We need a four-wheel patrol rover with a camera head that pans and tilts. Guard companies on fenced industrial sites will buy it to drive night rounds and stream video to the gatehouse. We'd build about 40 a year. It has to pass 1.1 m gates, duck under 700 mm barriers, fit a 1.5 m charging bay and turn round in 1.8 m aisles. The ground is asphalt, gravel and short grass with 8% ramps, so I want 100 mm of clearance. A patrol is eight hours and about 40 km without cargo, with 18 km/h available for an alarm. It must also carry 150 kg spread on top and tow a 150 kg trailer: 18 mm hitch pin, pull up to 1,470 N. The van's tail lift wants the rover at 130 kg.

The camera must look all round without ever unwinding, from straight down to 50° up, and swing half a turn in 3 s. It has to see in the dark and clear its own window in rain. The whole machine should meet IP44. The emergency stop must still work if one contact sticks. With the power off, the rover holds on the ramp, yet a guard can free it and push it. One technician should get the battery out without opening the electronics. Stay at 48 V with 2 kW of drive; our chargers give 58.4 V at 10 A and have six hours between shifts.

Build cost should stay under 12,000 euros, and there's no money for tooling that 40 a year can't pay back. We have a fabrication and machine shop with turning, milling, sawing, welding and a press brake. Local suppliers do castings, mouldings, 3D printing, forgings, laser work, circuit boards, rubber, springs and coating.

# The design

**Loads first**

I plan on 147 kg empty, an estimate that already breaks the 130 kg limit. Laden it is 297 kg, or 728 N a wheel on average. Cargo ahead of the camera puts about 970 N on each front wheel. With the trailer it is 447 kg, or 4,385 N.

**1. Turning in 1.8 m: skid steering**

- Steered front wheels at 30° on an 817 mm wheelbase need a radius of 817 / tan 30° = 1.4 m, so they lose. Driving the two sides against each other turns the 1,300 x 1,000 mm footprint inside its own 1.64 m diagonal.
- Track is 822 mm, nearly the wheelbase, so each tyre scrubs at about 45°. On dry asphalt (friction 0.8) an evenly laden wheel needs 728 x 0.8 / √2 x 0.2415 m = 99 N m. Empty, it needs 49 N m.
- There are no springs. Tyres of 19 x 7.00-8 do that work. Sprung arms would keep all four wheels down on rough ground, but add pivots and mass.

**2. Four 500 W drives across the body**

- A gearless hub motor would have to make the 99 N m itself. Through 25:1 the motor makes 4.2 N m.
- Each motor gives 500 W at 3,000 rpm, or 1.59 N m. At the wheel that is 1.59 x 25 x 0.95 = 37.8 N m, and three times that, 113 N m, for some seconds. The gearbox is rated 120 N m.
- The 8% ramp with cargo and trailer takes 4,385 x (0.08 + 0.04 rolling) / 4 x 0.2415 = 32 N m, so it can be held continuously.
- At 5,500 rpm the wheel turns at 220 rpm, which is 20 km/h.
- The drives lie in opposed pairs, 24 mm apart at their tails. That uses up the 620 mm body.

**3. Keeping wheel loads out of the gearbox**

- A flanged 6061 housing holds a 6305 inboard and a 6205 outboard, which floats by 1 mm. The 25 mm C45 shaft enters the gearbox's hollow output with a key.
- While turning, the side force bends the shaft more than the weight does: on a laden front wheel, 549 N x 0.2415 m + 970 N x 0.011 m = 143 N m where the hub's keyway starts. On 1,250 mm³ that is about 115 MPa in bending. It reverses at every turn of the wheel, and the keyway's notch about doubles it: the shaft's fatigue strength has to be worked out before release.
- At 113 N m the hub key sees 9,040 N / (32 x 3 mm) = 94 MPa.
- A 4 N m spring brake on each motor gives 100 N m at the wheel.

**4. A frame with a battery-sized hole in its side**

- A folded steel tub is cheap, but its side would be cut open by 352 x 188.5 mm for the battery. I weld two side frames of 25 x 25 x 2 S235 tube and rivet on 1.5 mm skin. The tubes carry load round the opening.
- The underside sits at 115 mm, and nose and tail recede at 45° between the tyres.
- The 48 V, 50 Ah pack weighs 20 kg and slides on two acetal runners with about 50 N. Its handle faces the left hatch, and two screws free its end stop.

**5. Cargo on the deck ahead of the camera**

- The bay there is 385 mm long between the cross members' centres. Under 150 kg, bare 1.5 mm sheet would reach about 200 MPa, more than DC01 can be relied on for. A folded rib halves the bay and brings the sheet to about 75 MPa.
- The tow bracket is 6 mm steel with a 20 mm eye. The pull acts 29 mm below its bolts: 1,470 x 29 / 432 mm³ = 99 MPa.
- A 20 mm square bar inside the cross member spreads that pull. Where the bar ends, the tube sees about 110 MPa.
- On a bare deck nothing would keep the load from sliding off: a hard stop at 0.8 g pushes 150 kg forward with 1,177 N. Two folded 3 mm rails lie under six of the deck's screws, and straps hook into their upstands, 38 mm from the tyres. Each rail takes 589 N; pulled upward as hard, its foot sees about 135 MPa.

**6. A low camera that never unwinds**

- A mast sees further but hits the 700 mm barrier. The head stands on a pedestal, 617 mm high, and the backs of the pods reach 656 mm when they look steeply down. The antennas are flat and end at 415 mm, below the lens.
- A cable loop would limit pan, so power, data and the stepper's leads pass an 18-way slip ring inside the hollow pan spindle.
- Lens and LED lamp sit in two pods, one at each end of a hollow tilt shaft. Pan and tilt each use a NEMA 17 stepper and a 20:110 belt. Half its 0.55 N m when running, x 5.5, is 1.5 N m. Bringing about 0.045 kg m² to 100°/s in 0.2 s takes 0.4 N m.
- Tilt stops stand at 95° down and 65° up, and the driver keeps 5° short of each. A small geared motor wipes the lens window.

**7. Shells that need no tool**

Cast or moulded camera shells would look natural. But a 10,000 euro tool over one year's 40 is 250 euros on each shell. I print them in PA12 and let aluminium sheet and turned parts carry the head. The pods' shells still bear the camera and the lamp inside them.

**8. Water, air and the stop circuit**

- The deck and the rear covers sit on foam squeezed by a third. The deck turns up under the hump cover, so rain runs forward onto the deck.
- A filtered fan in the hatch blows through the body and out by 72 matted holes in the floor.
- The stop button has two contacts. One drops the drive contactor and the head's motors. The other drops the brakes' supply and the controllers' enable. Either stops the motors driving while video continues. If only the first opens, the controller board still drops the brakes. That would rest on its program alone, so a relay on the board, held by the first contact, cuts their supply as well.
- 24 V on the service port frees the brakes, past that relay.

**Bought parts and wiring**

- Motors with gearbox and brake, battery, motor controllers, computer, radios, head and tail lamps, sensors, bearings, tyres, rims and the zoom camera are bought.
- Electronics sit on two rubber-mounted trays, fore and aft of the battery. Cables from front to rear pass the pack on the right, tied to two bars.
- Three cables run from the pedestal over the body and unplug at the pedestal.

**How it is made**

- Frame: saw, weld in a jig, then drill and tap from templates, so weld distortion doesn't move the holes. Powder coat.
- Skin, trays, lashing rails and brackets: laser-cut and fold. The parts stay open shapes that a press brake can reach.
- Housings, hubs, spindles and shafts: turn, with paired bearing seats in one chucking; the wheel shafts' seats go out to be ground between centres.
- Gaskets: laser-cut flat.
- Head shells and wiper arm: sinter from nylon powder, smooth and paint.

**Order of assembly and service**

1. Weld and coat the frame; set rivet nuts; rivet on the skin.
2. Fit battery tray, straps and battery, then the two populated trays and the side boxes' covers.
3. Slide each bench-built drive in from outside through its 92 mm hole; fit hubs and wheels.
4. Fit the headlamp panel; lay the cables and test on stands.
5. Close deck and rear covers; the deck's screws also hold the lashing rails.
6. Bolt down the pedestal; add housing, cradle, lid and pods.

Four screws under the head's lid free the cradle and open the pan belt.

**Check against the brief**

| Target | Verdict |
|---|---|
| 1.1 m gate, 1.5 m bay, 700 mm barrier | Met: 1,000, 1,300 and 656 mm, the last with the pods tilted steeply down |
| 1.8 m aisle | Size met: 1.64 m. Turning laden missed until a trial shows it: 113 N m against 99 on average, for seconds only, with the cargo ahead of the middle. A front wheel by itself needs 549 x 0.2415 = 133 N m: unless the rear wheels make up the rest, the drives must be stronger, and heavier, and the body wider: the 24 mm between their tails won't take longer ones |
| 100 mm clearance | Met empty: 113 mm under the rivet heads, less a little tyre squash; laden to be tested |
| 130 kg | Missed: about 147 kg. The skin is 26 kg; 1 mm sheet would save some 9 kg and still not close the gap. Unless the buyer lets the battery travel separately, and his answer isn't in yet, 17 kg must come out. Without the battery the tail lift takes 147 - 20 = 127 kg, to be weighed. That leaves under 3 kg for any heavier drives. The four drives weigh 24 kg, and 133 / 113 of their torque would add about 4 kg: the skin below the deck must then be 1 mm |
| 150 kg on top | To be tested: the rib ends 3 mm short of the rails, and the sheet carries its load across, onto foam. Straps on the two lashing rails keep the load from sliding off in a hard stop |
| Trailer, 1,470 N, 18 mm pin | Met by calculation: 110 MPa at most, where S235 yields at 235, and a 20 mm eye |
| 8% ramp | Met on firm ground: 32 of 37.8 N m. On grass or loose gravel, with cargo and trailer, to be tested: for long climbs, rolling drag above 0.06 would need stronger drives |
| 18 km/h | Met: 20 km/h, less a little for tyre squash |
| 8 h and 40 km | To be tested: 0.9 kWh driving + 1.3 kWh for electronics, brakes and lamps, of 2.4 kWh. Aged to 80%, the pack holds only 1.9 kWh: a larger one must be worked out, with its room and mass |
| 48 V, 2 kW; charge in 6 h | Power met: 4 x 500 W. Charging to be tested: 50 Ah / 10 A = 5 h, plus the taper at the end |
| Camera range and speed | Angles met: endless pan, 90° down, 60° up. But straight down the camera sees the deck. Masts would each hide about 6° to the rear, and stand in the lower half of a level picture even if they ended below the lens. The flat antennas hide only what lies 13° or more below level, where the body's rear corners begin at about 15°; radio range is to be tested. Half a turn takes about 2 s; seal drag to be tested |
| Night view, wiping | To be tested |
| IP44 | To be tested. The side boxes drain through a 1 mm slot, and only foam covers the floor's 11 mm holes: to keep out a 1 mm wire, both need a fine mesh |
| Stop with one stuck contact | To be tested: either contact stops the drive, and if the brakes' contact sticks, the controller board and the relay each drop the brakes |
| Hold on the ramp, push when dead | Holding met: 1,650 N against about 350. Pushing to be tested; freeing the brakes needs an outside 24 V supply. A 24 V, 2 Ah hand pack for the service port is to come with each rover, but isn't in the model yet. It frees them only while a button is held, so that the rover can't roll away, and feeds their 4 x 0.8 = 3.2 A for over half an hour |
| Battery out by one person | Met: through the hatch, deck closed |
| 12,000 euros | Not costed; printed shells and sawn, folded and turned parts serve it. Suppliers' quotes and shop hours must be added up first |
| 40 a year | Met: no part that we make needs a mould or die |

These weak spots stay open. A wheel can lift on rough ground: if the others then lose their grip, one axle must pivot. The camera must come off before the deck does: the buyer has yet to say whether that suits his service. The head has no brake when its motors are cut: the pods must balance on their shaft, or its stepper needs a brake. The tilt seals rub on bare aluminium: the shaft must be hard-anodised there.

**Not ready to turn laden**

Stronger drives, and the wider body and 1 mm skin that they would need, aren't in the model that follows. They hold up its release until it has turned fully laden without them, or they have been worked out.

design.py (build123d, millimetres) builds the pieces and their assembly, and ends with product, the parts list, where each made piece names the folder of its shop programs. Its other words: bodies: what moves as one, the first standing still; joins: how the copies of a body hold; joints: a tree, each at 0 in the pose drawn; stops: copies that meet at the end of a range; couples: gears, screws, belts and cables; rolls: how it runs on the floor; cables: drawn only; order: each copy with the way it comes from, and how far; show: about six seconds of the product at work; along: threaded on before the wire is fixed; carries: the load of its use; yearly: how many are made in a year; spec: the ratings, loads, sizes and flows of such a product; drives: what moves each axis; tools: tool points with their payload; unit: two parts of one bought reducer or screw. Part 1 of 4:

FILE: design.py
"""Droneshub a skid-steered patrol rover with four driven wheels and a pan-tilt camera.

It drives toward -y; its left side is +x; the origin lies on the floor, midway between the wheels.
"""

import functools
import math

from build123d import *


# ---- Running gear
LENGTH, WIDTH = 1300, 1000
TYRE_D, TYRE_W, BEAD_D, RIM_W = 483, 178, 203, 140
WHEELBASE, TRACK, AXLE_Z = LENGTH - TYRE_D, WIDTH - TYRE_W, TYRE_D / 2
TREAD_PITCHES, TREAD_DEPTH, TYRE_WALL, BEAD_GRIP = 16, 10, 5, 1.5
CENTRE_LUG = [(-47, -28), (-30, -27), (-22, -14), (-10, -4), (-3, 16), (-4, 34), (-12, 34), (-24, 14), (-37, 6), (-41, 12), (-47, 6)]
SHOULDER_LUG = [(18, -20), (18, 14), (2, 16), (-18, -8), (-20, -22), (0, -22)]
SHOULDER_AT, SHOULDER_LEAN, SHOULDER_LAG = (213, -75), 50, 10
RIM_T, RIM_LIP, WELL_D, DISC_T = 1.6, 14, 172, 3
STUD_PCD, HUB_PILOT = 110, 90  # wheel flange 4 x 110

# ---- Body
SKIN, BEND_R, TUBE, WALL, TUBE_R = 1.5, 2, 25, 2, 3
HALF, END_Y = 310, 590
FLOOR_Z, CHIN_Z, DECK_Z = 115, 279, 360
HUMP_Z = DECK_Z + TUBE
CREASE_Y, BROW_SLOPE = 478, 4
HUMP_Y, HUMP_SLOPE, SEAM_Y, SEAM_GAP = 226, 40, 440, 10
SEAM_TAB_X, SEAM_TAB_W = 175, 76
LAP_SEAL, TOE = (5, 33), 3  # up the hump's slope: the foam in the lap, and the cover's lower edge
NUT_HEAD, FOAM, FOAM_GAP = 1, 1.5, 1  # covers lie on the rivet nuts' heads; flat foam is squeezed by a third
BOX_X, BOX_ROOT_Y, BOX_TAPER = 385, 183, 26  # side boxes; their ends clear the tread by 16
BOX_SEAL = (6, 2)  # the cover's edge sinks 1 into it, a quarter on the mean
LAMP_X, LAMP_Z, TAIL_LAMP_Z, LAMP_L, LAMP_H = 152, 311, 327.5, 156, 36
LAMP_STUDS, LAMP_RIM = [(-60, 24), (60, 24)], (LAMP_L + 10, LAMP_H + 6)
SONAR_X, SONAR_D, PANE_T = 251, 24, 4
ANTENNA_X, ANTENNA_Y, ANTENNA_D, ANTENNA_H, ANTENNA_HOLE = 262, 535, 62, 30, 16.5
DECK_SCREW_Y, ROW_SCREW_X, BROW_SCREW_Y = (-415, -215, -15, 185), (-227, 0, 227), -547
HUMP_SCREW_Y, PANE_SCREW_Z = (372, 475), (291, 337)
FRONT_CROSS_Y, POST_Y, TRAY_CROSS_Y = -460, 212, (150, 316)
PLATE_W, PLATE_T, CAP_L, CAP_T = 130, 6, 31, 6
TOW_Z, TOW_BOLT_X, TOW_T, TOW_BAR = 293.5, 30, 6, (200, 20)
DECK_RIB_Y, DECK_RIB, ANTENNA_PLATE = -268, (30, 20, 15), (40, 52, 4)  # the rib's width, depth and flanges
LASH_RAIL, LASH_HOLE = (3, 12, 9, 28, 430), (14, 16, 100)  # thickness, foot inward and outward of its screws, height, length; the hooks' holes: diameter, height, pitch
FAN, FAN_T, FAN_HOLES, FAN_BORE, FAN_HUB, FILTER_T = 80, 25, 71.5, 76, 35, 6  # 80 mm fan in the battery hatch
OUTLET_Y, OUTLET_D, OUTLET_PITCH, OUTLET_HOLES, MAT = 362, 11, 16, (18, 2), (310, 54, 8)  # in the floor, under each pair of drives
TIE_BAR_Y, TIE_BAR, TIE_BAND = 105, (20, 4), (4.8, 1.2)
TIE_X, BUNDLES = -239, {"upper": (275.5, 321), "lower": (218.5, 246.5)}  # the cables beside the battery
RIVET_HOLE, NUT_HOLE, CAMERA_NUT_HOLE, GROMMET_HOLE = 5, 7, 11, 8
CLEAR = {3: 3.4, 4: 4.5, 5: 5.5, 6: 6.6, 8: 9, 10: 11}
CLINCH_HOLE = {3: 4.2, 4: 5.4, 5: 6.4}
SEALING_WASHER = {3: (3.2, 7, 0.5), 4: (4.3, 9, 0.8)}

RAIL_X = HALF - SKIN - TUBE / 2
RAIL_Z, KEEL_Z, POST_FACE_Y = DECK_Z - SKIN - NUT_HEAD, FLOOR_Z + 2 * SKIN, END_Y - SKIN - NUT_HEAD
BELLY_Y = END_Y - (CHIN_Z - FLOOR_Z)
CROSS_L = 2 * RAIL_X - TUBE
BOX_Z = (DECK_Z + FLOOR_Z) / 2

# ---- Wheel drive: z runs outward along the axle from the side skin
FLANGE_D, FLANGE_T, FLANGE_PCD, SPIGOT_D, SPIGOT_L, SNOUT_D, SNOUT_Z = 130, 10, 112, 92, 28, 64, 81
INBOARD_BEARING, WHEEL_BEARING, BEARING_Z = (25, 62, 17), (25, 52, 15), (-24, 56)  # a 6305 locates the shaft; the outboard 6205 floats
WHEEL_SEAT, RELIEF_D, FLOAT, SHAFT_COLLAR = WHEEL_BEARING[0] + 0.012, 54, 1, 32  # m5; the outer rings slide into H7
WHEEL_CLIP = (23.9, 1.2, 4.4, 3)  # DIN 471, 25 x 1.2: groove, thickness, lugs, back
SEAL, SEAL_SLEEVE_L = (30, 47, 7), 17
GEAR_D, GEAR_PCD, GEAR_PILOT, GEAR_Z, GEAR_L, MOTOR_L, BRAKE_L, GEAR_RATIO = 90, 75, 60, -44, 120, 94, 36, 25
STUB_END = -98
HUB_Z, HUB_L, HUB_D, HUB_FLANGE_D, HUB_FLANGE_T, DISC_Z = 88, 46, 42, 134, 7, 99
SCALLOP_R, SCALLOP_AT = 34, 82
HUB_KEY, HUB_KEY_Z, STUB_KEY, STUB_KEY_Z = (8, 7, 40, 4), 110, (8, 7, 50, 4), -70  # width, height, length, depth in the shaft; 94 and 72 MPa at the peak
THREAD_D, THREAD_PITCH, SHAFT_END = 20, 1.5, 163

# ---- Battery and electronics
BATTERY, BATTERY_SOCKET_Z, HANDLE = (450, 230, 174), 140, (120, 32, 12)  # the handle's length, finger room and bar
TRAY_T, STRAP_X, STRAP_W, STRAP_PLAY, BUFFER_X, BUFFER_H = 2, 150, 30, (2, 3), 255, 15  # the straps clear the battery's sides and top
TRAY_W, TRAY_D, TRAY_LIP = 540, 196, 16
RUNNER, RUNNER_X, RUNNER_Y, RUNNER_PITCH, RUNNER_SINK = (520, 25, 3), 40, 95, 240, 0.15
PAD, PAD_GAP = (200, 22, 6), 4  # foam at each end of the battery, squeezed by a third
STOP_T, STOP_H, LUG_W, LUG_T, LUG_Y = 4, 26, 26, 6, 133  # the battery's end stop, and the lugs that it is screwed to
EAR, EAR_T = 8, 3
UNITS = {"Motor controller": (130, 80, 45), "Computer": (130, 100, 50), "Router": (100, 60, 28), "Receiver": (50, 30, 16), "Contactor": (60, 50, 62),
         "Fuse block": (150, 50, 35), "Converter 12 V": (70, 70, 32), "Converter 24 V": (70, 70, 32), "Modem": (70, 60, 25), "Charge diode": (60, 22, 16)}
CONTROLLER_X, FUSE_WAYS, SOCKET_H = 205, [(x, 12) for x in range(-48, 49, 16)], 6
FRONT_UNITS = [("Motor controller", -CONTROLLER_X, 0, 90), ("Motor controller", CONTROLLER_X, 0, 90), ("Computer", 65, 22, 0), ("Router", 70, -61, 0), ("Receiver", -85, -62, 0)]
REAR_UNITS = [("Motor controller", -CONTROLLER_X, 0, 90), ("Motor controller", CONTROLLER_X, 0, 90), ("Contactor", -105, -42, 0), ("Fuse block", 45, -42, 0),
              ("Converter 12 V", -106, 45, 0), ("Converter 24 V", 0, 45, 0), ("Modem", 106, 45, 0), ("Charge diode", 10, -82, 0)]
BOARD, BOARD_HOLES, BOARD_AT, BOARD_T, STANDOFF_L = (130, 110), (120, 100), (-88, 17), 1.6, 10
BOARD_PLUGS = {"supply": (-45, 48), "stop A": (-31, 48), "coil": (-19, 48), "stop B": (-6, 48), "release": (7, 48), "rear brakes": (22, 48), "rear left": (42, 48),
               "rear right": (-58, 14), "front right": (-58, -16), "CAN": (-40, -48), "receiver": (-20, -48), "front brakes": (22, -48), "front left": (42, -48),
               "camera": (58, 20), "computer": (58, -8), "fan": (58, -28)}
SHELF_Z = KEEL_Z + TUBE + NUT_HEAD
BATTERY_Z = SHELF_Z + TRAY_T + RUNNER[2]
STOP_Z, LUG_X = BATTERY_Z + 2 + STOP_H / 2, RAIL_X - 2
TRAY_Y, TRAY_PITCH, TRAY_Z = sum(TRAY_CROSS_Y) / 2, TRAY_CROSS_Y[1] - TRAY_CROSS_Y[0], SHELF_Z + BUFFER_H + TRAY_T

# ---- Camera head
PAN_POSE, WIPER_POSE = -17, 22
FOOT, FOOT_T, FOOT_R, FOOT_BOLTS = 184, 8, 18, 150
FOOT_SEAL_T, FOOT_Z = 1.5, DECK_Z + 1.2  # rubber, squeezed by a fifth
PEDESTAL_D, PEDESTAL_WALL, PEDESTAL_TOP, PORT_Z = 160, 3, 426, 391
CABLE_PORTS, VENT_PORT = (82, 100, 118), 202
M12_FACE, M12_REACH, M12_ELBOW, M12_ARM = {12: 11, 16: 4}, 8, 16, 20  # how far a socket of that fixing thread stands out, and its plug
BAND_D, BAND_Z, COLUMN_D, BARREL_D, BARREL_L, TILT_Z, SHELL = 170, (418, 443), 156, 160, 160, 537, 3
NECK_BLEND = 20
POD_X, POD_D, POD_W, POD_FRONT, POD_BACK = 137, 108, 96, -70, 101
POD_PIPS, PIP_D, PIP_H = (15, 85), 8, 2.5  # along each pod's top
WINDOW_D, WINDOW_W, GLASS_T, MASK_T, LENS_D = 98, 88, 2, 2, 53
LED_PITCH, LED_LENS_D, LED_LENS_H = (26, 23), 20, 12
WIPER_Z, WIPER_L, WIPER_BOSS, WIPER_SWEEP = -47, 72, 16, 110
# its inside
WEB_Z, WEB_T, SLEEVE_D, SLEEVE_PCD, SLEEVE_Z, SLEEVE_PILOT, BEARING_LIP = 411, 4, 62, 54, 375, 44, 39
HEAD_BEARING, PAN_BEARING_Z, SHOULDER_D = (30, 42, 7), (379, 402), 35  # 6806
HEAD_SEAT, HEAD_BORE = HEAD_BEARING[0] - 0.03, HEAD_BEARING[1] + 0.03  # thin rings would go out of round in a press fit: they are set in retaining compound
BELT_PITCH, BELT_W, BELT_TEETH, SMALL_TEETH, LARGE_TEETH, BELT_CENTRES = 2, 10, 126, 20, 110, 53.06
PULLEY_HUB, PULLEY_L, PULLEY_GAP = 7, 20, 5  # the hubs begin PULLEY_GAP from the motor's face
STEPPER, STEPPER_L, STEPPER_HOLES, STEPPER_PILOT = 42.3, 48, 31, 22  # NEMA 17
TABLE_Z, TABLE_T, TABLE_D, TABLE_PCD, TABLE_PILOT, SPINDLE_HEAD, SEAT_SCREWS = 447, 4, 116, 98, 16, 76, (34, 54)  # the belt passes over the spindle's head
SOFFIT_Z, SEAT_Z, BELT_TAKE_UP = TABLE_Z - 3.5, TABLE_Z + TABLE_T, 0.9  # the housing's floor hangs under the table
CHEEK_X, CHEEK_T, CHEEK_W, CHEEK_TOP = 36, 3, 78, 54
CARRIER_D, CARRIER_FLANGE, CARRIER_PCD, CARRIER_T, TILT_BEARING_X = 48, 72, 62, 4, 33
TILT_END, TILT_BORE, FLAT, FLAT_X, SOCKET_X, POD_SCREW_X, TILT_SEAL_X, TILT_PORT = 103, 16, 2, 88, 82, 97, 71, (-22, 12)
TILT_STOPS, STOP_PIN, STOP_PIN_X = (-95, 65), (6, 28), 27  # the driver keeps 5 degrees short of each stop
PAN_FLAG_R, TILT_FLAG_R, TILT_SENSOR_AT, SENSOR_EAR = 69, 45, 210, 8
V_RING_SEAT, V_RING_W, POD_RING = 146, 8, (30, 2)
LID_SCREWS, DRIVER_HOLES = [(-45, -10), (45, -10)], [(-30, -66), (30, -66)]
POD_CAP_T, POD_CAP_SCREWS, POD_TRAY_W, POD_TRAY_Z, POD_TRAY_STUDS = 4, (78, 44), 52, -30, [(-14, -12), (14, -12)]
POD_TRAY_RESTS, REST_W, REST_T = [(-16, -52), (16, -52)], 13, 6
WIPER_MOTOR_L, WIPER_RING, INSERT_L = 30, (3, 1.5), 5.7
BLADE, BLADE_X, LEAF, LEAF_Z, LEAF_ROOT, LEAF_KNEE, LEAF_FREE = (56, 4, 4), 42, (3, 0.5), 7.6, -4, 9, 4  # bent 4 degrees further than it sits, the leaf presses with 0.9 N
LED_BOARD, LED_BOARD_SCREWS = (56, 76), [(0, -11.5), (0, 11.5)]
ZOOM, ZOOM_SCREWS = (50, 90, 60), [(0, -20), (0, 30)]
PULLEY_Z, PULLEY_X = WEB_Z + PULLEY_GAP, CHEEK_X + PULLEY_GAP + PULLEY_HUB
LED_BOARD_Y = POD_FRONT + GLASS_T + 1 + LED_LENS_H

SIDES = (-1, 1)
CORNERS = [(-1, -1), (1, -1), (-1, 1), (1, 1)]  # front right, front left, rear right, rear left
UP, DOWN = (Align.CENTER, Align.CENTER, Align.MIN), (Align.CENTER, Align.CENTER, Align.MAX)


# ======================================================================== Drawing aids
def sin(a):
    return math.sin(math.radians(a))


def cos(a):
    return math.cos(math.radians(a))


def tan(a):
    return math.tan(math.radians(a))


def spot(at, out, across=None):
    """A place on a face, with z pointing out of it."""
    return Plane(origin=at, z_dir=out, x_dir=across).location


def lifted(places, height):
    return [p * Pos(0, 0, height) for p in places]


def behind(places, depth):
    """The same places on the far side of a wall, facing the other way."""
    return [p * Pos(0, 0, -depth) * Rot(180, 0, 0) for p in places]


def circle_of(pcd, count, start=0, z=0):
    return [Rot(0, 0, start + 360 * k / count) * Pos(pcd / 2, 0, z) for k in range(count)]


def grid_of(x, y, z=0):
    return [Pos(i * x / 2, j * y / 2, z) for i, j in CORNERS]


def pierce(places, d, depth):
    """Holes from these places, depth into the piece."""
    with Locations(*lifted(places, 1)):
        Cylinder(d / 2, depth + 1, align=DOWN, mode=Mode.SUBTRACT)


def tap_blind(places, d, pitch, depth):
    """Tapped holes, with the tap drill's further depth and its point."""
    pierce(places, d, depth)
    pierce(places, d - pitch, depth + 3 * pitch)
    with Locations(*lifted(places, -depth - 3 * pitch)):
        Cone(0, (d - pitch) / 2, 0.3 * (d - pitch), align=DOWN, mode=Mode.SUBTRACT)


def strip(points, t, r=BEND_R):
    """The section of a folded sheet: one face follows the points, and the metal lies on their right."""
    near = [Vector(*p) for p in points]
    ways = [(b - a).normalized() for a, b in zip(near, near[1:])]
    rights = [Vector(w.Y, -w.X) for w in ways]
    far = [p + (a + b) * (t / (1 + a.dot(b))) for p, a, b in zip(near, rights[:1] + rights, rights + rights[-1:])]
    face = Face(Wire.make_polygon(near + far[::-1]))
    for k in range(1, len(near) - 1):
        outer, inner = (near[k], far[k]) if ways[k - 1].cross(ways[k]).Z < 0 else (far[k], near[k])
        for corner, radius in ((inner, r), (outer, r + t)):
            face = face.fillet_2d(radius, [face.vertices().sort_by_distance(corner)[0]])
    return face if face.normal_at().Z > 0 else -face


def flange(plane, a, b, angle, length, t=SKIN):
    """Folds a flange along the edge a to b of a sheet that lies on plane, left of that edge; a positive angle folds up."""
    a, b = plane.from_local_coords(a), plane.from_local_coords(b)
    along = (b - a).normalized()
    back = (BEND_R + t * (angle < 0)) * tan(abs(angle) / 2)
    section = strip([(-1, t), (back, t), (back + length * cos(angle), t + length * sin(angle))], t)
    extrude(Plane(origin=a, x_dir=along.cross(plane.z_dir), z_dir=-along) * section, amount=(b - a).length, dir=along)


def steps(rows, inside=False):
    """A turned contour as (radius, z), rising in z, from rows of (diameter, from, to, chamfer at the start, chamfer at the end)."""
    way, points = -1 if inside else 1, []
    for d, z0, z1, c0, c1 in rows:
        points += [(d / 2 - way * c0, z0)] * (c0 > 0) + [(d / 2, z0 + c0), (d / 2, z1 - c1)] + [(d / 2 - way * c1, z1)] * (c1 > 0)
    return points


def half_section(outside, bore=None):
    """What is revolved about z for a turned piece."""
    outer = steps(outside)
    inner = steps(bore, True) if bore else [(0, outer[0][1]), (0, outer[-1][1])]
    return Face(Wire.make_polygon([(r, 0, z) for r, z in outer + inner[::-1]]))


def keyway(d, key, z):
    """The milled pocket of a DIN 6885 key, on the +x side of a shaft."""
    width, height, length, depth = key
    with BuildSketch(Plane(origin=(d / 2 - depth, 0, z), x_dir=(0, 0, 1), z_dir=(1, 0, 0))) as slot:
        SlotOverall(length, width)
    extrude(slot.sketch, amount=height, dir=(1, 0, 0), mode=Mode.SUBTRACT)


def keyway_top(d, key):
    """How far the hub's keyway reaches from the axis."""
    return d / 2 + key[1] - key[3] + 0.3


# ======================================================================== Frame
# It is welded in a jig, whose mandrels hold each pair of drive plates in line; the holes for skins and drives are drilled after that, from templates
def brow_z(y):
    """The frame's top, ahead of the deck's crease."""
    return RAIL_Z - (-y - CREASE_Y) * tan(BROW_SLOPE)


KNEE_Y = BELLY_Y + KEEL_Z - FLOOR_Z - SKIN * math.sqrt(2)
KNEE_Z = KEEL_Z + POST_FACE_Y - KNEE_Y
LAP_Y = HUMP_Y + (SKIN + FOAM_GAP) / sin(HUMP_SLOPE)  # the deck turns up here, and reaches under the hump cover
HUMP_RAIL_Y = LAP_Y + (TUBE - SKIN - NUT_HEAD) / tan(HUMP_SLOPE) + (SKIN + CAP_T) / sin(HUMP_SLOPE)
# A side frame's tubes: the outer edge's two ends as (y, z), and the mitres there
MEMBERS = {
    "top rail": ((-CREASE_Y, RAIL_Z), (POST_FACE_Y - TUBE, RAIL_Z), BROW_SLOPE / 2, 0),
    "brow rail": ((TUBE - POST_FACE_Y, brow_z(TUBE - POST_FACE_Y)), (-CREASE_Y, RAIL_Z), -BROW_SLOPE, BROW_SLOPE / 2),
    "nose post": ((-POST_FACE_Y, KNEE_Z), (-POST_FACE_Y, brow_z(-POST_FACE_Y)), 22.5, -BROW_SLOPE),
    "nose diagonal": ((-KNEE_Y, KEEL_Z), (-POST_FACE_Y, KNEE_Z), 22.5, 22.5),
    "bottom rail": ((KNEE_Y, KEEL_Z), (-KNEE_Y, KEEL_Z), 22.5, 22.5),
    "tail diagonal": ((POST_FACE_Y, KNEE_Z), (KNEE_Y, KEEL_Z), 22.5, 22.5),
    "tail post": ((POST_FACE_Y, RAIL_Z), (POST_FACE_Y, KNEE_Z), 0, 22.5),
    "hump rail": ((HUMP_RAIL_Y, RAIL_Z + TUBE), (POST_FACE_Y, RAIL_Z + TUBE), HUMP_SLOPE - 90, 0),
}
POST_L = RAIL_Z - KEEL_Z - 2 * TUBE
DIAGONAL_L = (KNEE_Z - KEEL_Z) * math.sqrt(2)
# Along each tube: fasteners in its outer face, and rivets of the side skin
FACE_HOLES = {
    "top rail": [y + CREASE_Y for y in DECK_SCREW_Y], "brow rail": [BROW_SCREW_Y - TUBE + POST_FACE_Y], "nose post": [z - KNEE_Z for z in PANE_SCREW_Z],
    "nose diagonal": [20, 55, DIAGONAL_L - 55, DIAGONAL_L - 20], "bottom rail": [KNEE_Y - y for y in (409, 200, 0, -200, -409)], "tail post": [12, 58],
    "hump rail": [y - HUMP_RAIL_Y for y in HUMP_SCREW_Y],
}
FACE_HOLES["tail diagonal"] = FACE_HOLES["nose diagonal"]
SIDE_HOLES = {
    "top rail": [y + CREASE_Y for y in (-440, -290, 0, 290, 480)], "brow rail": [], "nose post": [31], "nose diagonal": [DIAGONAL_L / 2], "tail diagonal": [DIAGONAL_L / 2],
    "bottom rail": [KNEE_Y - y for y in (300, 100, -100, -300)], "tail post": [35], "hump rail": [y - HUMP_RAIL_Y for y in (290, 530)],
}
NUTTED = ("top rail", "brow rail", "nose post", "hump rail")
BOX_RIVET_W = (-70, 70)


def member_place(name, side):
    (y0, z0), (y1, z1) = MEMBERS[name][:2]
    return spot((side * RAIL_X, y0, z0), (1, 0, 0), (0, y1 - y0, z1 - z0))


def cross_place(y, z, out=1):
    """A cross member whose drilled face lies at z, looking up."""
    return spot((-CROSS_L / 2, y, z), (0, -out, 0), (1, 0, 0))


def on_face(name, picks=None):
    """The fasteners on that tube's outer face, right side first."""
    holes = FACE_HOLES[name] if picks is None else [FACE_HOLES[name][k] for k in picks]
    return [member_place(name, s) * spot((x, 0, 0), (0, 1, 0)) for s in SIDES for x in holes]


def side_rivets(side):
    return [member_place(name, side) * spot((x, -TUBE / 2, side * (TUBE / 2 + SKIN)), (0, 0, side)) for name in MEMBERS for x in SIDE_HOLES[name]]


def tube(length, start=0, end=0, face=(), face_d=NUT_HOLE, through=()):
    """Square tube along x with its outer face on y = 0; face: holes in that wall, through: holes across both side walls."""
    with BuildPart() as piece:
        with BuildSketch(Plane.YZ.offset(-2 * TUBE)):
            with Locations((-TUBE / 2, 0)):
                RectangleRounded(TUBE, TUBE, TUBE_R)
                RectangleRounded(TUBE - 2 * WALL, TUBE - 2 * WALL, TUBE_R - WALL, mode=Mode.SUBTRACT)
        extrude(amount=length + 4 * TUBE)
        split(bisect_by=Plane(origin=(0, 0, 0), z_dir=(cos(start), sin(start), 0)))
        split(bisect_by=Plane(origin=(length, 0, 0), z_dir=(-cos(end), sin(end), 0)))
        if face:
            pierce([spot((x, 0, 0), (0, 1, 0)) for x in face], face_d, WALL + 0.5)
        for x, d in through:
            pierce([Pos(x, -TUBE / 2, TUBE / 2)], d, TUBE + 1)
    return piece.part


def member(name):
    a, b, start, end = MEMBERS[name]
    return tube(math.dist(a, b), start, end, FACE_HOLES[name], NUT_HOLE if name in NUTTED else RIVET_HOLE, [(x, RIVET_HOLE) for x in SIDE_HOLES[name]])


def make_top_rail():
    return member("top rail")


def make_brow_rail():
    return member("brow rail")


def make_nose_post():
    return member("nose post")


def make_diagonal():
    return member("nose diagonal")


def make_bottom_rail():
    return member("bottom rail")


def make_tail_post():
    return member("tail post")


def make_hump_rail():
    return member("hump rail")


def make_middle_post():
    return tube(POST_L, through=[(BOX_Z + w - KEEL_Z - TUBE, RIVET_HOLE) for w in BOX_RIVET_W])


def make_plain_cross_member():
    return tube(CROSS_L, through=[(CROSS_L / 2, RIVET_HOLE)])  # a vent for welding


def make_end_cross_member():
    return tube(CROSS_L, face=[CROSS_L / 2 + x for x in ROW_SCREW_X])


def make_camera_cross_member():
    return tube(CROSS_L, face=[(CROSS_L + s * FOOT_BOLTS) / 2 for s in SIDES], face_d=CAMERA_NUT_HOLE)


def make_battery_cross_member():
    return tube(CROSS_L, face=[CROSS_L / 2 + s * x for s in SIDES for x in (STRAP_X, BUFFER_X)])


def make_tray_cross_member():
    return tube(CROSS_L, face=[CROSS_L / 2 + s * BUFFER_X for s in SIDES])


def make_tow_cross_member():
    return tube(CROSS_L, face=[CROSS_L / 2 + k * TOW_BOLT_X for k in (-1, 0, 1)], face_d=CLEAR[8])  # the middle hole takes a plug weld


TOW_THREADS = [spot((s * TOW_BOLT_X, 0, 0), (0, 1, 0)) for s in SIDES]


def make_tow_bar():
    """Lies in the cross member: it takes the bolts' threads and spreads the pull."""
    length, side = TOW_BAR
    with BuildPart() as bar:
        with BuildSketch(Plane.YZ):
            RectangleRounded(side, side, 1, align=(Align.MAX, Align.CENTER))
        extrude(amount=length / 2, both=True)
        pierce(TOW_THREADS, 8, side + 1)
    return bar.part


def make_tie_bar():
    """Stands between the right rails; x is its height above the floor."""
    with BuildPart() as bar:
        with BuildSketch():
            with Locations((KEEL_Z + TUBE + POST_L / 2, 0)):
                Rectangle(POST_L, TIE_BAR[0])
            with Locations(*[(z + way * TIE_BAND[1] / 2, 0) for bundle in BUNDLES.values() for z, way in zip(bundle, SIDES)]):
                RectangleRounded(4, 9, 1, mode=Mode.SUBTRACT)
        extrude(amount=TIE_BAR[1])
    return bar.part


def make_cable_tie(bundle):
    """Closed round a bundle, and captive in two slots of its tie bar; drawn square."""
    (low, high), (width, thick), back = BUNDLES[bundle], TIE_BAND, -CROSS_L / 2 - TIE_BAR[1]
    with BuildPart() as tie:
        with BuildSketch(Plane.XZ):
            with Locations(((back + TIE_X) / 2, (low + high) / 2)):
                RectangleRounded(TIE_X - back + 2 * thick, high - low + 2 * thick, 1 + thick)
                RectangleRounded(TIE_X - back, high - low, 1, mode=Mode.SUBTRACT)
        extrude(amount=width / 2, both=True)
        with Locations((-CROSS_L / 2, 0, low - thick)):  # its head, under the bundle and against the bar
            Box(8, 8, 5, align=(Align.MIN, Align.CENTER, Align.MAX))
    return tie.part


def make_drive_plate():
    """Stands between the rails; +x points to the near end of the rover, where the diagonal takes a corner."""
    top, bottom = RAIL_Z - TUBE - AXLE_Z, KEEL_Z + TUBE - AXLE_Z
    knee = KNEE_Y - TUBE * tan(22.5) - WHEELBASE / 2
    with BuildPart() as plate:
        with BuildSketch():
            Polygon((-PLATE_W / 2, bottom), (knee, bottom), (PLATE_W / 2, bottom + PLATE_W / 2 - knee), (PLATE_W / 2, top), (-PLATE_W / 2, top), align=None)
            Circle(SPIGOT_D / 2 + 0.2, mode=Mode.SUBTRACT)
        extrude(amount=PLATE_T / 2, both=True)
        pierce(circle_of(FLANGE_PCD, 6, 90, PLATE_T / 2), 6, PLATE_T + 1)
    return plate.part


def make_rail_cap():
    with BuildPart() as cap:
        Box(TUBE, CAP_L, CAP_T, align=DOWN)
        Hole(5 / 2)
    return cap.part


def make_stop_lug():
    """Stands on the left bottom rail, about its screw."""
    with BuildPart() as lug:
        with BuildSketch():
            with Locations((0, STOP_H / 2)):
                Rectangle(LUG_W, STOP_Z + STOP_H / 2 - KEEL_Z - TUBE, align=(Align.CENTER, Align.MAX))
            Circle(6 / 2, mode=Mode.SUBTRACT)
        extrude(amount=-LUG_T)
    return lug.part


def make_tow_bracket():
    reach = LENGTH / 2 - POST_FACE_Y - SKIN - 2
    with BuildPart() as bracket:
        with BuildSketch(Plane.YZ):
            add(strip([(0, -14), (0, 32), (reach, 32)], TOW_T, 8))
        extrude(amount=TOW_BOLT_X + 15, both=True)
        fillet(bracket.edges().filter_by(Axis.Z).group_by(Axis.Y)[-1], 20)
        pierce([spot((s * TOW_BOLT_X, TOW_T, 0), (0, 1, 0)) for s in SIDES], CLEAR[8], TOW_T + 1)
        pierce([Pos(0, reach - 20, 32)], 20, TOW_T + 1)
    return bracket.part


# ======================================================================== Fasteners' places on the body
def drive_place(side, end):
    return spot((side * HALF, end * WHEELBASE / 2, AXLE_Z), (side, 0, 0), (0, 0, 1))


def box_place(side):
    return Pos(0, 0, BOX_Z) * Rot(0, 0, 90 - 90 * side)


HUMP_TOP_Y = HUMP_Y + TUBE / tan(HUMP_SLOPE)
REAR_CROSS_Y = POST_FACE_Y - TUBE / 2
CAP_PLACES = [Pos(s * RAIL_X, HUMP_RAIL_Y - TUBE / 2 / tan(HUMP_SLOPE), RAIL_Z + TUBE / 2) * Rot(HUMP_SLOPE, 0, 0) * Pos(0, -CAP_T / 2 / tan(HUMP_SLOPE), CAP_T) for s in SIDES]
DECK_NUTS = on_face("top rail") + [Pos(x, FRONT_CROSS_Y, RAIL_Z) for x in ROW_SCREW_X] + on_face("brow rail")
COVER_NUTS = on_face("hump rail", [0]) + on_face("hump rail", [1]) + [Pos(x, REAR_CROSS_Y, RAIL_Z + TUBE) for x in ROW_SCREW_X]
PANE_NUTS = on_face("nose post")
STRAP_NUTS = grid_of(2 * STRAP_X, 2 * TRAY_CROSS_Y[0], SHELF_Z - NUT_HEAD)
BUFFER_NUTS = [Pos(0, end * TRAY_Y, 0) * p for end in SIDES for p in grid_of(2 * BUFFER_X, TRAY_PITCH, SHELF_Z - NUT_HEAD)]
CAMERA_NUTS = grid_of(FOOT_BOLTS, FOOT_BOLTS, RAIL_Z)
DECK_SCREWS, COVER_SCREWS = lifted(DECK_NUTS, NUT_HEAD + SKIN), lifted(COVER_NUTS, NUT_HEAD + SKIN)
LASH_SCREWS = lifted(DECK_SCREWS[:3] + DECK_SCREWS[4:7], LASH_RAIL[0])  # these also hold the lashing rails
PLAIN_SCREWS = DECK_SCREWS[3:4] + DECK_SCREWS[7:] + COVER_SCREWS
PANE_SCREWS, SLOPE_SCREWS = lifted(PANE_NUTS, NUT_HEAD + SKIN + PANE_T), lifted(CAP_PLACES, 2 * SKIN + FOAM_GAP)
LAP_PLACE = Pos(0, LAP_Y, DECK_Z) * Rot(HUMP_SLOPE, 0, 0)
LUGS = [spot((LUG_X, s * LUG_Y, STOP_Z), (1, 0, 0), (0, 1, 0)) for s in SIDES]
FLOOR_RIVETS = lifted(on_face("bottom rail", [1, 2, 3]), SKIN)
NOSE_RIVETS, TAIL_RIVETS = lifted(on_face("nose diagonal", [1, 3]), SKIN), lifted(on_face("tail diagonal", [0, 2]), SKIN)
LIP_RIVETS = lifted(on_face("bottom rail", [4]) + on_face("bottom rail", [0]), 2 * SKIN)
SEAM_RIVETS = [spot((x, LIP_RIVETS[k].position.Y, FLOOR_Z), (0, 0, -1)) for k in (0, 2) for x in (-100, 100)]
REAR_RIVETS = lifted(on_face("tail post"), SKIN)
BOX_RIVETS = [spot((s * (HALF + SKIN), e * POST_Y, BOX_Z + w), (s, 0, 0)) for s, e in CORNERS for w in BOX_RIVET_W]
TOW_BOLTS = [spot((s * TOW_BOLT_X, POST_FACE_Y + SKIN + TOW_T, TOW_Z), (0, 1, 0)) for s in SIDES]
HEADLAMPS = [spot((s * LAMP_X, -END_Y, LAMP_Z), (0, -1, 0), (1, 0, 0)) for s in SIDES]
TAIL_LAMPS = [spot((s * LAMP_X, POST_FACE_Y + SKIN, TAIL_LAMP_Z), (0, 1, 0), (-1, 0, 0)) for s in SIDES]
LAMP_STUD_PLACES = [lamp * Pos(x, y, 0) for lamp in HEADLAMPS + TAIL_LAMPS for x, y in LAMP_STUDS]
SONARS = [spot((s * SONAR_X, -END_Y, LAMP_Z), (0, -1, 0)) for s in SIDES] + [spot((s * (SONAR_X + 5), POST_FACE_Y + SKIN, TAIL_LAMP_Z), (0, 1, 0)) for s in SIDES]
REAR_SOCKETS = [spot((s * 50, POST_FACE_Y + SKIN, 342), (0, 1, 0), (0, 0, 1)) for s in SIDES]  # on each side of the hitch pin's way
ANTENNAS = [Pos(s * ANTENNA_X, ANTENNA_Y, HUMP_Z) for s in SIDES]
BOX_REACH = HALF + DECK_Z - BOX_Z  # x + |z| on the side box's slopes
BOX_EDGE_X = HALF + FOAM_GAP + SKIN * cos(45)  # the cover's upper edge presses a seal; under its lower edge the box drains


def on_slope(x, y, way=1):
    return spot((x, y, way * (BOX_REACH - x)), (1, 0, way), (0, 1, 0))


BOX_SCREWS = [p for e in SIDES for way in SIDES for p in (on_slope(368, e * (BOX_ROOT_Y - 42), way), spot((BOX_X, e * (BOX_ROOT_Y - 50), way * 33), (1, 0, 0)))]
STOP_AT, KEY_AT, GROMMET_AT = on_slope(353, -104), on_slope(337, -21), on_slope(335, 135)
SOCKET_AT, SOCKET_CUT, SOCKET_SCREWS = spot((BOX_X, -72, -2), (1, 0, 0), (0, 1, 0)), (72, 54), [(-45, 8), (45, 8)]
FAN_AT = spot((BOX_X, 0, 0), (1, 0, 0), (0, 1, 0))
FAN_SCREWS = [FAN_AT * p for p in grid_of(FAN_HOLES, FAN_HOLES)]


# ======================================================================== Skin
def make_floor():
    with BuildPart() as floor:
        with Locations((0, 0, KEEL_Z)):
            Box(2 * HALF, 2 * (BELLY_Y - 2), SKIN, align=DOWN)
        pierce(FLOOR_RIVETS + LIP_RIVETS + SEAM_RIVETS, RIVET_HOLE, 4)
        with BuildSketch(Plane.XY.offset(KEEL_Z)):  # the fan's air leaves here, and water drains
            with Locations(*[(0, end * OUTLET_Y) for end in SIDES]):
                with GridLocations(OUTLET_PITCH, OUTLET_PITCH, *OUTLET_HOLES):
                    Circle(OUTLET_D / 2)
        extrude(amount=-SKIN, mode=Mode.SUBTRACT)
    return floor.part


def make_chin_plate():
    """The receding nose, whose lip laps the floor; turned round, it is the tail."""
    with BuildPart() as plate:
        with BuildSketch(Plane.YZ):
            add(strip([(30 - BELLY_Y, FLOOR_Z), (-BELLY_Y, FLOOR_Z), (1.5 - END_Y, CHIN_Z - 1.5)], SKIN))
        extrude(amount=HALF, both=True)
        pierce(NOSE_RIVETS + LIP_RIVETS[:2] + SEAM_RIVETS[:2], RIVET_HOLE, 3)
    return plate.part


def make_side_panel():
    """Drawn on the left side; the right one is the same blank."""
    rise, front = NUT_HEAD - 0.2, -POST_FACE_Y - 0.8
    step_y = LAP_Y + (SKIN + 0.2) / sin(HUMP_SLOPE) - (DECK_Z - RAIL_Z - rise) / tan(HUMP_SLOPE)
    with BuildPart() as panel:
        with BuildSketch(Plane.YZ.offset(HALF - SKIN)):
            Polygon((-KNEE_Y, KEEL_Z), (KNEE_Y, KEEL_Z), (POST_FACE_Y, KNEE_Z), (POST_FACE_Y, RAIL_Z + TUBE + rise - 1), (POST_FACE_Y - 1, RAIL_Z + TUBE + rise),
                    (step_y + TUBE / tan(HUMP_SLOPE), RAIL_Z + TUBE + rise), (step_y, RAIL_Z + rise), (-CREASE_Y, RAIL_Z + rise), (front, brow_z(front) + rise),
                    (front, KNEE_Z + 0.8), align=None)
            with Locations((0, KEEL_Z + TUBE + POST_L / 2)):  # the battery passes here
                RectangleRounded(2 * BOX_ROOT_Y - 14, POST_L - 1, 10, mode=Mode.SUBTRACT)
        extrude(amount=SKIN)
        drives = [drive_place(1, end) for end in SIDES]
        pierce(drives, SPIGOT_D + 1, 3)
        pierce([d * p for d in drives for p in circle_of(FLANGE_PCD, 6)], CLEAR[6], 3)
        pierce(side_rivets(1) + [p for p in BOX_RIVETS if p.position.X > 0], RIVET_HOLE, 4)
    return panel.part


def make_deck():
    rise = TUBE - SKIN - FOAM_GAP  # the upstand under the hump cover
    with BuildPart() as deck:
        with BuildSketch(Plane.YZ):
            add(strip([(-END_Y, DECK_Z - (END_Y - CREASE_Y) * tan(BROW_SLOPE)), (-CREASE_Y, DECK_Z), (LAP_Y, DECK_Z), (LAP_Y + rise / tan(HUMP_SLOPE), DECK_Z + rise)], SKIN))
        extrude(amount=HALF, both=True)
        pierce(DECK_SCREWS + lifted(CAP_PLACES, SKIN), CLEAR[5], 3)
        pierce(lifted(CAMERA_NUTS, NUT_HEAD + SKIN), CLEAR[8], 3)
    return deck.part


def make_deck_rib():
    width, depth, lip = DECK_RIB
    half = [(width / 2 + lip, 0), (width / 2, 0), (width / 2, -depth)]
    with BuildPart() as rib:
        with BuildSketch(Plane.YZ):
            add(strip([(-y, z) for y, z in half] + half[::-1], SKIN))
        extrude(amount=CROSS_L / 2 - 3, both=True)
    return rib.part


def make_lashing_rail():
    """Straps hook into its upstand, on the load's side; three of the deck's screws hold its foot."""
    thick, inward, outward, height, length = LASH_RAIL
    hole, hole_z, pitch = LASH_HOLE
    with BuildPart() as rail:
        with BuildSketch(Plane.XZ):
            add(strip([(-inward, height), (-inward, thick), (outward, thick)], thick, thick))
        extrude(amount=length / 2, both=True)
        pierce([Pos(0, y - DECK_SCREW_Y[1], thick) for y in DECK_SCREW_Y[:3]], CLEAR[5], thick + 1)
        pierce([spot((-inward, k * pitch, hole_z), (1, 0, 0)) for k in (-2, -1, 0, 1, 2)], hole, thick + 1)
    return rail.part


def make_antenna_plate():
    with BuildPart() as plate:
        with BuildSketch():
            RectangleRounded(*ANTENNA_PLATE[:2], 6)
            Circle(ANTENNA_HOLE / 2, mode=Mode.SUBTRACT)
        extrude(amount=-ANTENNA_PLATE[2])
    return plate.part


def make_hump_cover():
    """Its slope laps over the deck's upstand, and sheds water onto the deck."""
    with BuildPart() as cover:
        with BuildSketch(Plane.YZ):
            add(strip([(HUMP_Y + TOE * cos(HUMP_SLOPE), DECK_Z + TOE * sin(HUMP_SLOPE)), (HUMP_TOP_Y, HUMP_Z), (SEAM_Y - SEAM_GAP / 2, HUMP_Z)], SKIN))
        extrude(amount=HALF, both=True)
        pierce(COVER_SCREWS[:2] + SLOPE_SCREWS, CLEAR[5], 3)
    return cover.part


def make_rear_cover():
    lip = POST_FACE_Y + 2 * SKIN + 0.3
    with BuildPart() as cover:
        with BuildSketch(Plane.YZ):
            add(strip([(SEAM_Y + SEAM_GAP / 2, HUMP_Z), (lip, HUMP_Z), (lip, HUMP_Z - 14)], SKIN))
        extrude(amount=HALF, both=True)
        with Locations(*[(s * SEAM_TAB_X, SEAM_Y + SEAM_GAP / 2, HUMP_Z) for s in SIDES]):  # tabs bridge the seam
            Box(SEAM_TAB_W, SEAM_GAP - 1, SKIN, align=(Align.CENTER, Align.MAX, Align.MAX))
        pierce(COVER_SCREWS[2:], CLEAR[5], 3)
        pierce(ANTENNAS, ANTENNA_HOLE, 3)
    return cover.part


def lamp_openings(lamps, studs, sonars):
    with BuildSketch(*[Plane(p) for p in lamps]) as windows:
        RectangleRounded(LAMP_L + 0.6, LAMP_H + 0.6, 8.3)
    extrude(windows.sketch, amount=SKIN + 1, both=True, mode=Mode.SUBTRACT)
    pierce(studs, 4, SKIN + 1)
    pierce(sonars, 18.5, SKIN + 1)


def make_lamp_panel():
    top, bottom, lip, reach = brow_z(-END_Y), KNEE_Z + END_Y - POST_FACE_Y, 16, CROSS_L / 2 - 4
    with BuildPart() as panel:
        with BuildSketch(Plane.YZ):
            add(strip([(lip * cos(45) - END_Y, bottom - lip * sin(45)), (-END_Y, bottom), (-END_Y, top), (lip - END_Y, brow_z(lip - END_Y))], SKIN))
        extrude(amount=reach, both=True)
        with BuildSketch(Plane.XZ.offset(END_Y)):  # the ears on the posts, parted from the flanges by reliefs
            with Locations((0, (top + bottom) / 2 - 1)):
                Rectangle(2 * HALF, top - bottom - 8)
            with Locations(*[(s * (HALF + reach + 2) / 2, (top + CHIN_Z + 1) / 2) for s in SIDES]):
                Rectangle(HALF - reach - 2, top - CHIN_Z)
        extrude(amount=-SKIN)
        lamp_openings(HEADLAMPS, LAMP_STUD_PLACES[:4], SONARS[:2])
        pierce(PANE_SCREWS, CLEAR[5], PANE_T + SKIN + 1)
    return panel.part


def make_lamp_pane():
    top = brow_z(-END_Y) + SKIN + NUT_HEAD
    with BuildPart() as pane:
        with BuildSketch(Plane.XZ.offset(END_Y)):
            with Locations((0, (top + CHIN_Z) / 2)):
                RectangleRounded(2 * HALF, top - CHIN_Z, 3)
        extrude(amount=PANE_T)
        pierce(PANE_SCREWS, 6, PANE_T + 1)
        pierce(lifted(SONARS[:2], PANE_T), SONAR_D + 1, PANE_T + 1)
    return pane.part


def make_rear_panel():
    top = RAIL_Z + TUBE - 1.5
    with BuildPart() as panel:
        with BuildSketch(Plane.XZ.offset(-POST_FACE_Y)):
            with Locations((0, (top + CHIN_Z) / 2)):
                RectangleRounded(2 * HALF, top - CHIN_Z, 2)
        extrude(amount=-SKIN)
        lamp_openings(TAIL_LAMPS, LAMP_STUD_PLACES[4:], SONARS[2:])
        pierce(REAR_RIVETS, RIVET_HOLE, 3)
        pierce(TOW_BOLTS, CLEAR[8], TOW_T + 3)
        pierce(REAR_SOCKETS, 16.2, 3)
    return panel.part


def make_box_cheek():
    """An end of a side box, with a foot on the side skin and three flanges under the cover."""
    plane = Plane(origin=(HALF, BOX_ROOT_Y, 0), x_dir=(cos(BOX_TAPER), -sin(BOX_TAPER), 0), z_dir=(-sin(BOX_TAPER), -cos(BOX_TAPER), 0))
    square, slant = 90 - BOX_TAPER, math.degrees(math.acos(sin(BOX_TAPER) * cos(45)))
    root = SKIN * tan(BOX_TAPER) + (BEND_R + SKIN) * tan(square / 2)
    tip = (BOX_X - SKIN - HALF) / cos(BOX_TAPER) - (BEND_R + SKIN) * tan(square / 2)
    reach = BOX_REACH - SKIN * math.sqrt(2) - HALF - (BEND_R + SKIN) * tan(slant / 2) * math.hypot(1, cos(BOX_TAPER))

    def edge(u, way):
        return u, way * (reach - u * cos(BOX_TAPER))

    with BuildPart() as cheek:
        with BuildSketch(plane):
            Polygon(edge(root, -1), edge(tip, -1), edge(tip, 1), edge(root, 1), align=None)
        extrude(amount=SKIN)
        flange(plane, (root, 100), (root, -100), -square, POST_Y - BOX_ROOT_Y + 10)
        flange(plane, (tip, -42), (tip, 42), square, 22)
        flange(plane, edge(tip - 2, 1), edge(root + 8, 1), slant, 22)
        flange(plane, edge(root + 8, -1), edge(tip - 2, -1), slant, 22)
        pierce([spot((HALF + SKIN, POST_Y, w), (1, 0, 0)) for w in BOX_RIVET_W], RIVET_HOLE, 3)
        pierce(BOX_SCREWS[4:], CLINCH_HOLE[5], 4)
    return cheek.part


def box_cover():
    start = BOX_EDGE_X
    half_at = lambda x: BOX_ROOT_Y + 1 - (x - HALF) * tan(BOX_TAPER)
    with BuildPart() as cover:
        with BuildSketch(Plane.XZ):
            add(strip([(start, BOX_REACH - start), (BOX_X, BOX_REACH - BOX_X), (BOX_X, BOX_X - BOX_REACH), (start, start - BOX_REACH)], SKIN))
        extrude(amount=half_at(BOX_X), both=True)
        run = (BOX_X - start) * math.sqrt(2) - 3
        for way in SIDES:  # the slopes widen toward the body
            with BuildSketch(Plane(on_slope(start, 0, way))):
                Polygon(*[(e * half, -way * v) for e, half, v in ((-1, half_at(start), 0), (1, half_at(start), 0), (1, half_at(BOX_X), run), (-1, half_at(BOX_X), run))][::-way], align=None)
            extrude(amount=-SKIN)
        pierce(BOX_SCREWS, CLEAR[5], 3)
    return cover.part


def make_battery_hatch():
    with BuildPart() as hatch:
        add(box_cover())
        pierce([FAN_AT], FAN_BORE, 3)
        pierce(FAN_SCREWS, CLEAR[4], 3)
    return hatch.part


def make_switch_cover():
    with BuildPart() as cover:
        add(box_cover())
        pierce([STOP_AT, KEY_AT], 22.3, 3)
        pierce([GROMMET_AT], GROMMET_HOLE, 3)
        pierce([SOCKET_AT * Pos(x, y) for x, y in SOCKET_SCREWS], CLINCH_HOLE[4], 3)
        with BuildSketch(Plane(SOCKET_AT)):
            RectangleRounded(*SOCKET_CUT, 3)
        extrude(amount=-SKIN - 1, mode=Mode.SUBTRACT)
    return cover.part


def make_box_seal():
    with BuildPart() as seal:
        Box(2 * BOX_ROOT_Y - 6, *BOX_SEAL, align=UP)
    return seal.part


def make_lamp_gasket():
    with BuildPart() as foam:
        with BuildSketch():
            RectangleRounded(*LAMP_RIM, 10)
            RectangleRounded(LAMP_L, LAMP_H, 8, mode=Mode.SUBTRACT)
        extrude(amount=FOAM)
    return foam.part


def gasket(front, back, bars, nuts, camera_nuts=()):
    """Foam on the two rails from y = front to back and on the cross members at bars."""
    width = TUBE - 4
    with BuildPart() as foam:
        with BuildSketch():
            with Locations(*[(s * RAIL_X, (front + back) / 2) for s in SIDES]):
                Rectangle(width, back - front)
            for y, wide in bars:
                with Locations((0, y)):
                    Rectangle(2 * RAIL_X, wide)
            for places, d in ((nuts, 11), (camera_nuts, 16)):
                for p in places:
                    with Locations((p.position.X, p.position.Y)):
                        Circle(d / 2, mode=Mode.SUBTRACT)
        extrude(amount=FOAM)
    return foam.part


def make_deck_gasket():
    return gasket(-CREASE_Y, LAP_Y - 1, [(y, 20) for y in (FRONT_CROSS_Y, -FOOT_BOLTS / 2, FOOT_BOLTS / 2, POST_Y)], DECK_NUTS[:-2], CAMERA_NUTS)


def make_lap_gasket():
    """Between the deck's upstand and the hump cover; it holds the two washers that the cover is screwed down on."""
    with BuildPart() as foam:
        with BuildSketch():
            with Locations((0, sum(LAP_SEAL) / 2)):
                Rectangle(2 * HALF, LAP_SEAL[1] - LAP_SEAL[0])
            with Locations(*[tuple((LAP_PLACE.inverse() * p).position)[:2] for p in CAP_PLACES]):
                Circle(10.2 / 2, mode=Mode.SUBTRACT)
        extrude(amount=FOAM)
    return foam.part


def make_cover_gasket():
    return gasket(HUMP_RAIL_Y, REAR_CROSS_Y + 10, [(SEAM_Y, 24), (REAR_CROSS_Y, 20)], COVER_NUTS)


BROW_PLACE = Pos(0, -CREASE_Y, RAIL_Z) * Rot(BROW_SLOPE, 0, 0)


def make_brow_gasket():
    front = CREASE_Y - END_Y + 3
    return gasket(front, -1, [(front + 6, 12)], [BROW_PLACE.inverse() * p for p in DECK_NUTS[-2:]])


# ======================================================================== Battery and trays
PAD_X = BATTERY[0] / 2 + PAD_GAP
RUNNERS = [Pos(RUNNER_X, s * RUNNER_Y, TRAY_T) for s in SIDES]
RUNNER_HOLES = [Pos(k * RUNNER_PITCH, 0, 0) for k in (-1, 0, 1)]


def make_battery_tray():
    """Its far end is folded up for the battery to stop on; its near end reaches over the rail, to the hatch."""
    with BuildPart() as tray:
        with BuildSketch(Plane.XZ):
            add(strip([(-PAD_X, STOP_Z + STOP_H / 2 - SHELF_Z), (-PAD_X, TRAY_T), (HALF - 5, TRAY_T)], TRAY_T))
        extrude(amount=BATTERY[1] / 2, both=True)
        with BuildSketch():  # wings on the cross members
            RectangleRounded(BATTERY[0] - 10, 2 * TRAY_CROSS_Y[0] + TUBE, 6)
        extrude(amount=TRAY_T)
        pierce([runner * p for runner in RUNNERS for p in RUNNER_HOLES], CLINCH_HOLE[3], 3)
        pierce(grid_of(2 * STRAP_X, 2 * TRAY_CROSS_Y[0], TRAY_T), CLEAR[5], 3)
        pierce([Pos(x, 0, TRAY_T) for x in (-STRAP_X / 2, STRAP_X / 2)], 120, 3)
    return tray.part

def make_battery_runner():
    """The battery slides on two of these with 50 N."""
    with BuildPart() as runner:
        with BuildSketch():
            RectangleRounded(*RUNNER[:2], 4)
        extrude(amount=RUNNER[2])
        with Locations(*lifted(RUNNER_HOLES, RUNNER[2])):
            CounterSinkHole(CLEAR[3] / 2, SCREW_HEADS["ISO10642"][3][0] / 2 + RUNNER_SINK, counter_sink_angle=90)
    return runner.part


def make_battery_stop():
    """Two screws, driven straight in through the hatch, draw it onto its lugs and clamp the battery between the pads."""
    half = [(LUG_X, LUG_Y + LUG_W / 2), (LUG_X, LUG_Y - LUG_W / 2 - STOP_T), (PAD_X, LUG_Y - LUG_W / 2 - STOP_T)]
    with BuildPart() as stop:
        with BuildSketch(Plane.XY.offset(STOP_Z)):
            add(strip([(x, -y) for x, y in half] + half[::-1], STOP_T, STOP_T))
        extrude(amount=STOP_H / 2, both=True)
        pierce(lifted(LUGS, STOP_T), CLEAR[6] + 1, STOP_T + 1)
    return stop.part


def make_battery_pad():
    with BuildPart() as pad:
        Box(*PAD, align=UP)
    return pad.part


def make_battery_strap():
    leg, foot, top = BATTERY[1] / 2 + STRAP_PLAY[0] + SKIN, TRAY_CROSS_Y[0] + TUBE / 2, RUNNER[2] + BATTERY[2] + STRAP_PLAY[1] + SKIN
    with BuildPart() as strap:
        with BuildSketch(Plane.YZ):
            add(strip([(-foot, SKIN), (-leg, SKIN), (-leg, top), (leg, top), (leg, SKIN), (foot, SKIN)], SKIN))
        extrude(amount=STRAP_W / 2, both=True)
        pierce([Pos(0, s * TRAY_CROSS_Y[0], SKIN) for s in SIDES], CLEAR[5], 3)
    return strap.part


def unit_places(units, name=None):
    return [Pos(x, y, 0) * Rot(0, 0, turn) for n, x, y, turn in units if name in (None, n)]


def unit_screws(units):
    return [place * Pos(s * (UNITS[unit[0]][0] / 2 + EAR), 0, 0) for unit, place in zip(units, unit_places(units)) for s in SIDES]


BOARD_POSTS = [Pos(*BOARD_AT) * p for p in grid_of(*BOARD_HOLES)]


def tray(units, end):
    with BuildPart() as piece:
        with BuildSketch(Plane.YZ):
            add(strip([(TRAY_T - TRAY_D / 2, TRAY_LIP), (TRAY_T - TRAY_D / 2, 0), (TRAY_D / 2 - TRAY_T, 0), (TRAY_D / 2 - TRAY_T, TRAY_LIP)], TRAY_T))
        extrude(amount=TRAY_W / 2, both=True)
        pierce(grid_of(2 * BUFFER_X, TRAY_PITCH), CLEAR[5], 3)
        pierce(unit_screws(units), CLINCH_HOLE[4], 3)
        pierce([Pos(s * STRAP_X, -end * TRAY_PITCH / 2) for s in SIDES], 10, 3)  # the key reaches the straps' screws here
    return piece.part


def make_front_tray():
    with BuildPart() as piece:
        add(tray(FRONT_UNITS, -1))
        pierce(BOARD_POSTS, CLINCH_HOLE[3], 3)
    return piece.part


def make_rear_tray():
    return tray(REAR_UNITS, 1)


def make_controller_board():
    with BuildPart() as board:
        with BuildSketch():
            Rectangle(*BOARD)
            with GridLocations(*BOARD_HOLES, 2, 2):
                Circle(3.2 / 2, mode=Mode.SUBTRACT)
        extrude(amount=BOARD_T)
    return board.part


# ======================================================================== Wheel drive
SLEEVE_START, COLLAR_Z, GROOVE_Z = BEARING_Z[1] + WHEEL_BEARING[2], BEARING_Z[0] + INBOARD_BEARING[2], BEARING_Z[0] - WHEEL_CLIP[1] - 0.1
HOUSING_OUTSIDE = [(SPIGOT_D, -SPIGOT_L, 0, 1, 0), (FLANGE_D, 0, FLANGE_T, 0.5, 1), (SNOUT_D, FLANGE_T, SNOUT_Z, 0, 2)]
HOUSING_BORE = [(INBOARD_BEARING[1], -SPIGOT_L, COLLAR_Z, 1, 0), (RELIEF_D, COLLAR_Z, BEARING_Z[1] - 2, 0.5, 0), (WHEEL_BEARING[1], BEARING_Z[1] - 2, SLEEVE_START + FLOAT, 0.5, 0),
                (SEAL[1], SLEEVE_START + FLOAT, SNOUT_Z, 0, 0.5)]
BELL_OUTSIDE = [(GEAR_D, GEAR_Z, -SPIGOT_L, 0.5, 0.5), (INBOARD_BEARING[1] - 0.03, -SPIGOT_L, BEARING_Z[0] - 0.1, 0, 0.5)]  # it seats on its face, and leaves the outer ring 0.1 of play
BELL_BORE = [(GEAR_PILOT, GEAR_Z, -SPIGOT_L - 6, 0.5, 0), (RELIEF_D, -SPIGOT_L - 6, BEARING_Z[0] - 0.1, 0.5, 0.3)]
THREAD_Z, SLIDING_SEAT = HUB_Z + HUB_L - 2, WHEEL_BEARING[0] - 0.02
WHEEL_SHAFT = [(SLIDING_SEAT, STUB_END, GROOVE_Z, 0.8, 0), (WHEEL_CLIP[0], GROOVE_Z, BEARING_Z[0], 0, 0), (WHEEL_SEAT, BEARING_Z[0], COLLAR_Z, 0, 0), (SHAFT_COLLAR, COLLAR_Z, BEARING_Z[1], 0.5, 0.5),
               (WHEEL_SEAT, BEARING_Z[1], HUB_Z, 0, 0), (SLIDING_SEAT, HUB_Z, THREAD_Z, 0, 0.8), (THREAD_D - 2.4, THREAD_Z, THREAD_Z + 4, 0, 0), (THREAD_D, THREAD_Z + 4, SHAFT_END, 0, 1.2)]
HUB_OUTSIDE = [(HUB_D, HUB_Z, DISC_Z - HUB_FLANGE_T, 0.5, 0), (HUB_FLANGE_D, DISC_Z - HUB_FLANGE_T, DISC_Z, 0.5, 0.5), (HUB_PILOT - 0.2, DISC_Z, DISC_Z + DISC_T, 0, 0.8),
               (HUB_D, DISC_Z + DISC_T, HUB_Z + HUB_L, 0, 1)]
HUB_BORE = [(WHEEL_BEARING[0], HUB_Z, HUB_Z + HUB_L, 0.5, 0.5)]
FLANGE_SCREWS, TIE_SCREWS = circle_of(FLANGE_PCD, 6, 0, FLANGE_T), circle_of(GEAR_PCD, 4, 45, FLANGE_T)
STUDS = circle_of(STUD_PCD, 4, 45, DISC_Z)


def make_axle_housing():
    with BuildPart() as housing:
        revolve(half_section(HOUSING_OUTSIDE, HOUSING_BORE), Axis.Z)
        pierce(FLANGE_SCREWS, CLEAR[6], FLANGE_T + 1)
        pierce(TIE_SCREWS, CLEAR[6], FLANGE_T + SPIGOT_L + 1)
    return housing.part


def make_motor_bell():
    with BuildPart() as bell:
        revolve(half_section(BELL_OUTSIDE, BELL_BORE), Axis.Z)
        pierce(TIE_SCREWS, CLEAR[6], FLANGE_T - GEAR_Z + 1)
    return bell.part


def make_wheel_shaft():
    with BuildPart() as shaft:
        revolve(half_section(WHEEL_SHAFT), Axis.Z)
        keyway(WHEEL_BEARING[0], HUB_KEY, HUB_KEY_Z)
        keyway(WHEEL_BEARING[0], STUB_KEY, STUB_KEY_Z)
    return shaft.part


def make_hub():
    with BuildPart() as hub:
        revolve(half_section(HUB_OUTSIDE, HUB_BORE), Axis.Z)
        with Locations((0, 0, HUB_Z)):
            Box(keyway_top(WHEEL_BEARING[0], HUB_KEY), HUB_KEY[0], HUB_L, align=(Align.MIN, Align.CENTER, Align.MIN), mode=Mode.SUBTRACT)
        pierce(circle_of(2 * SCALLOP_AT, 4, 0, DISC_Z), 2 * SCALLOP_R, HUB_FLANGE_T + 1)
        pierce(STUDS, 10, HUB_FLANGE_T + 1)
    return hub.part
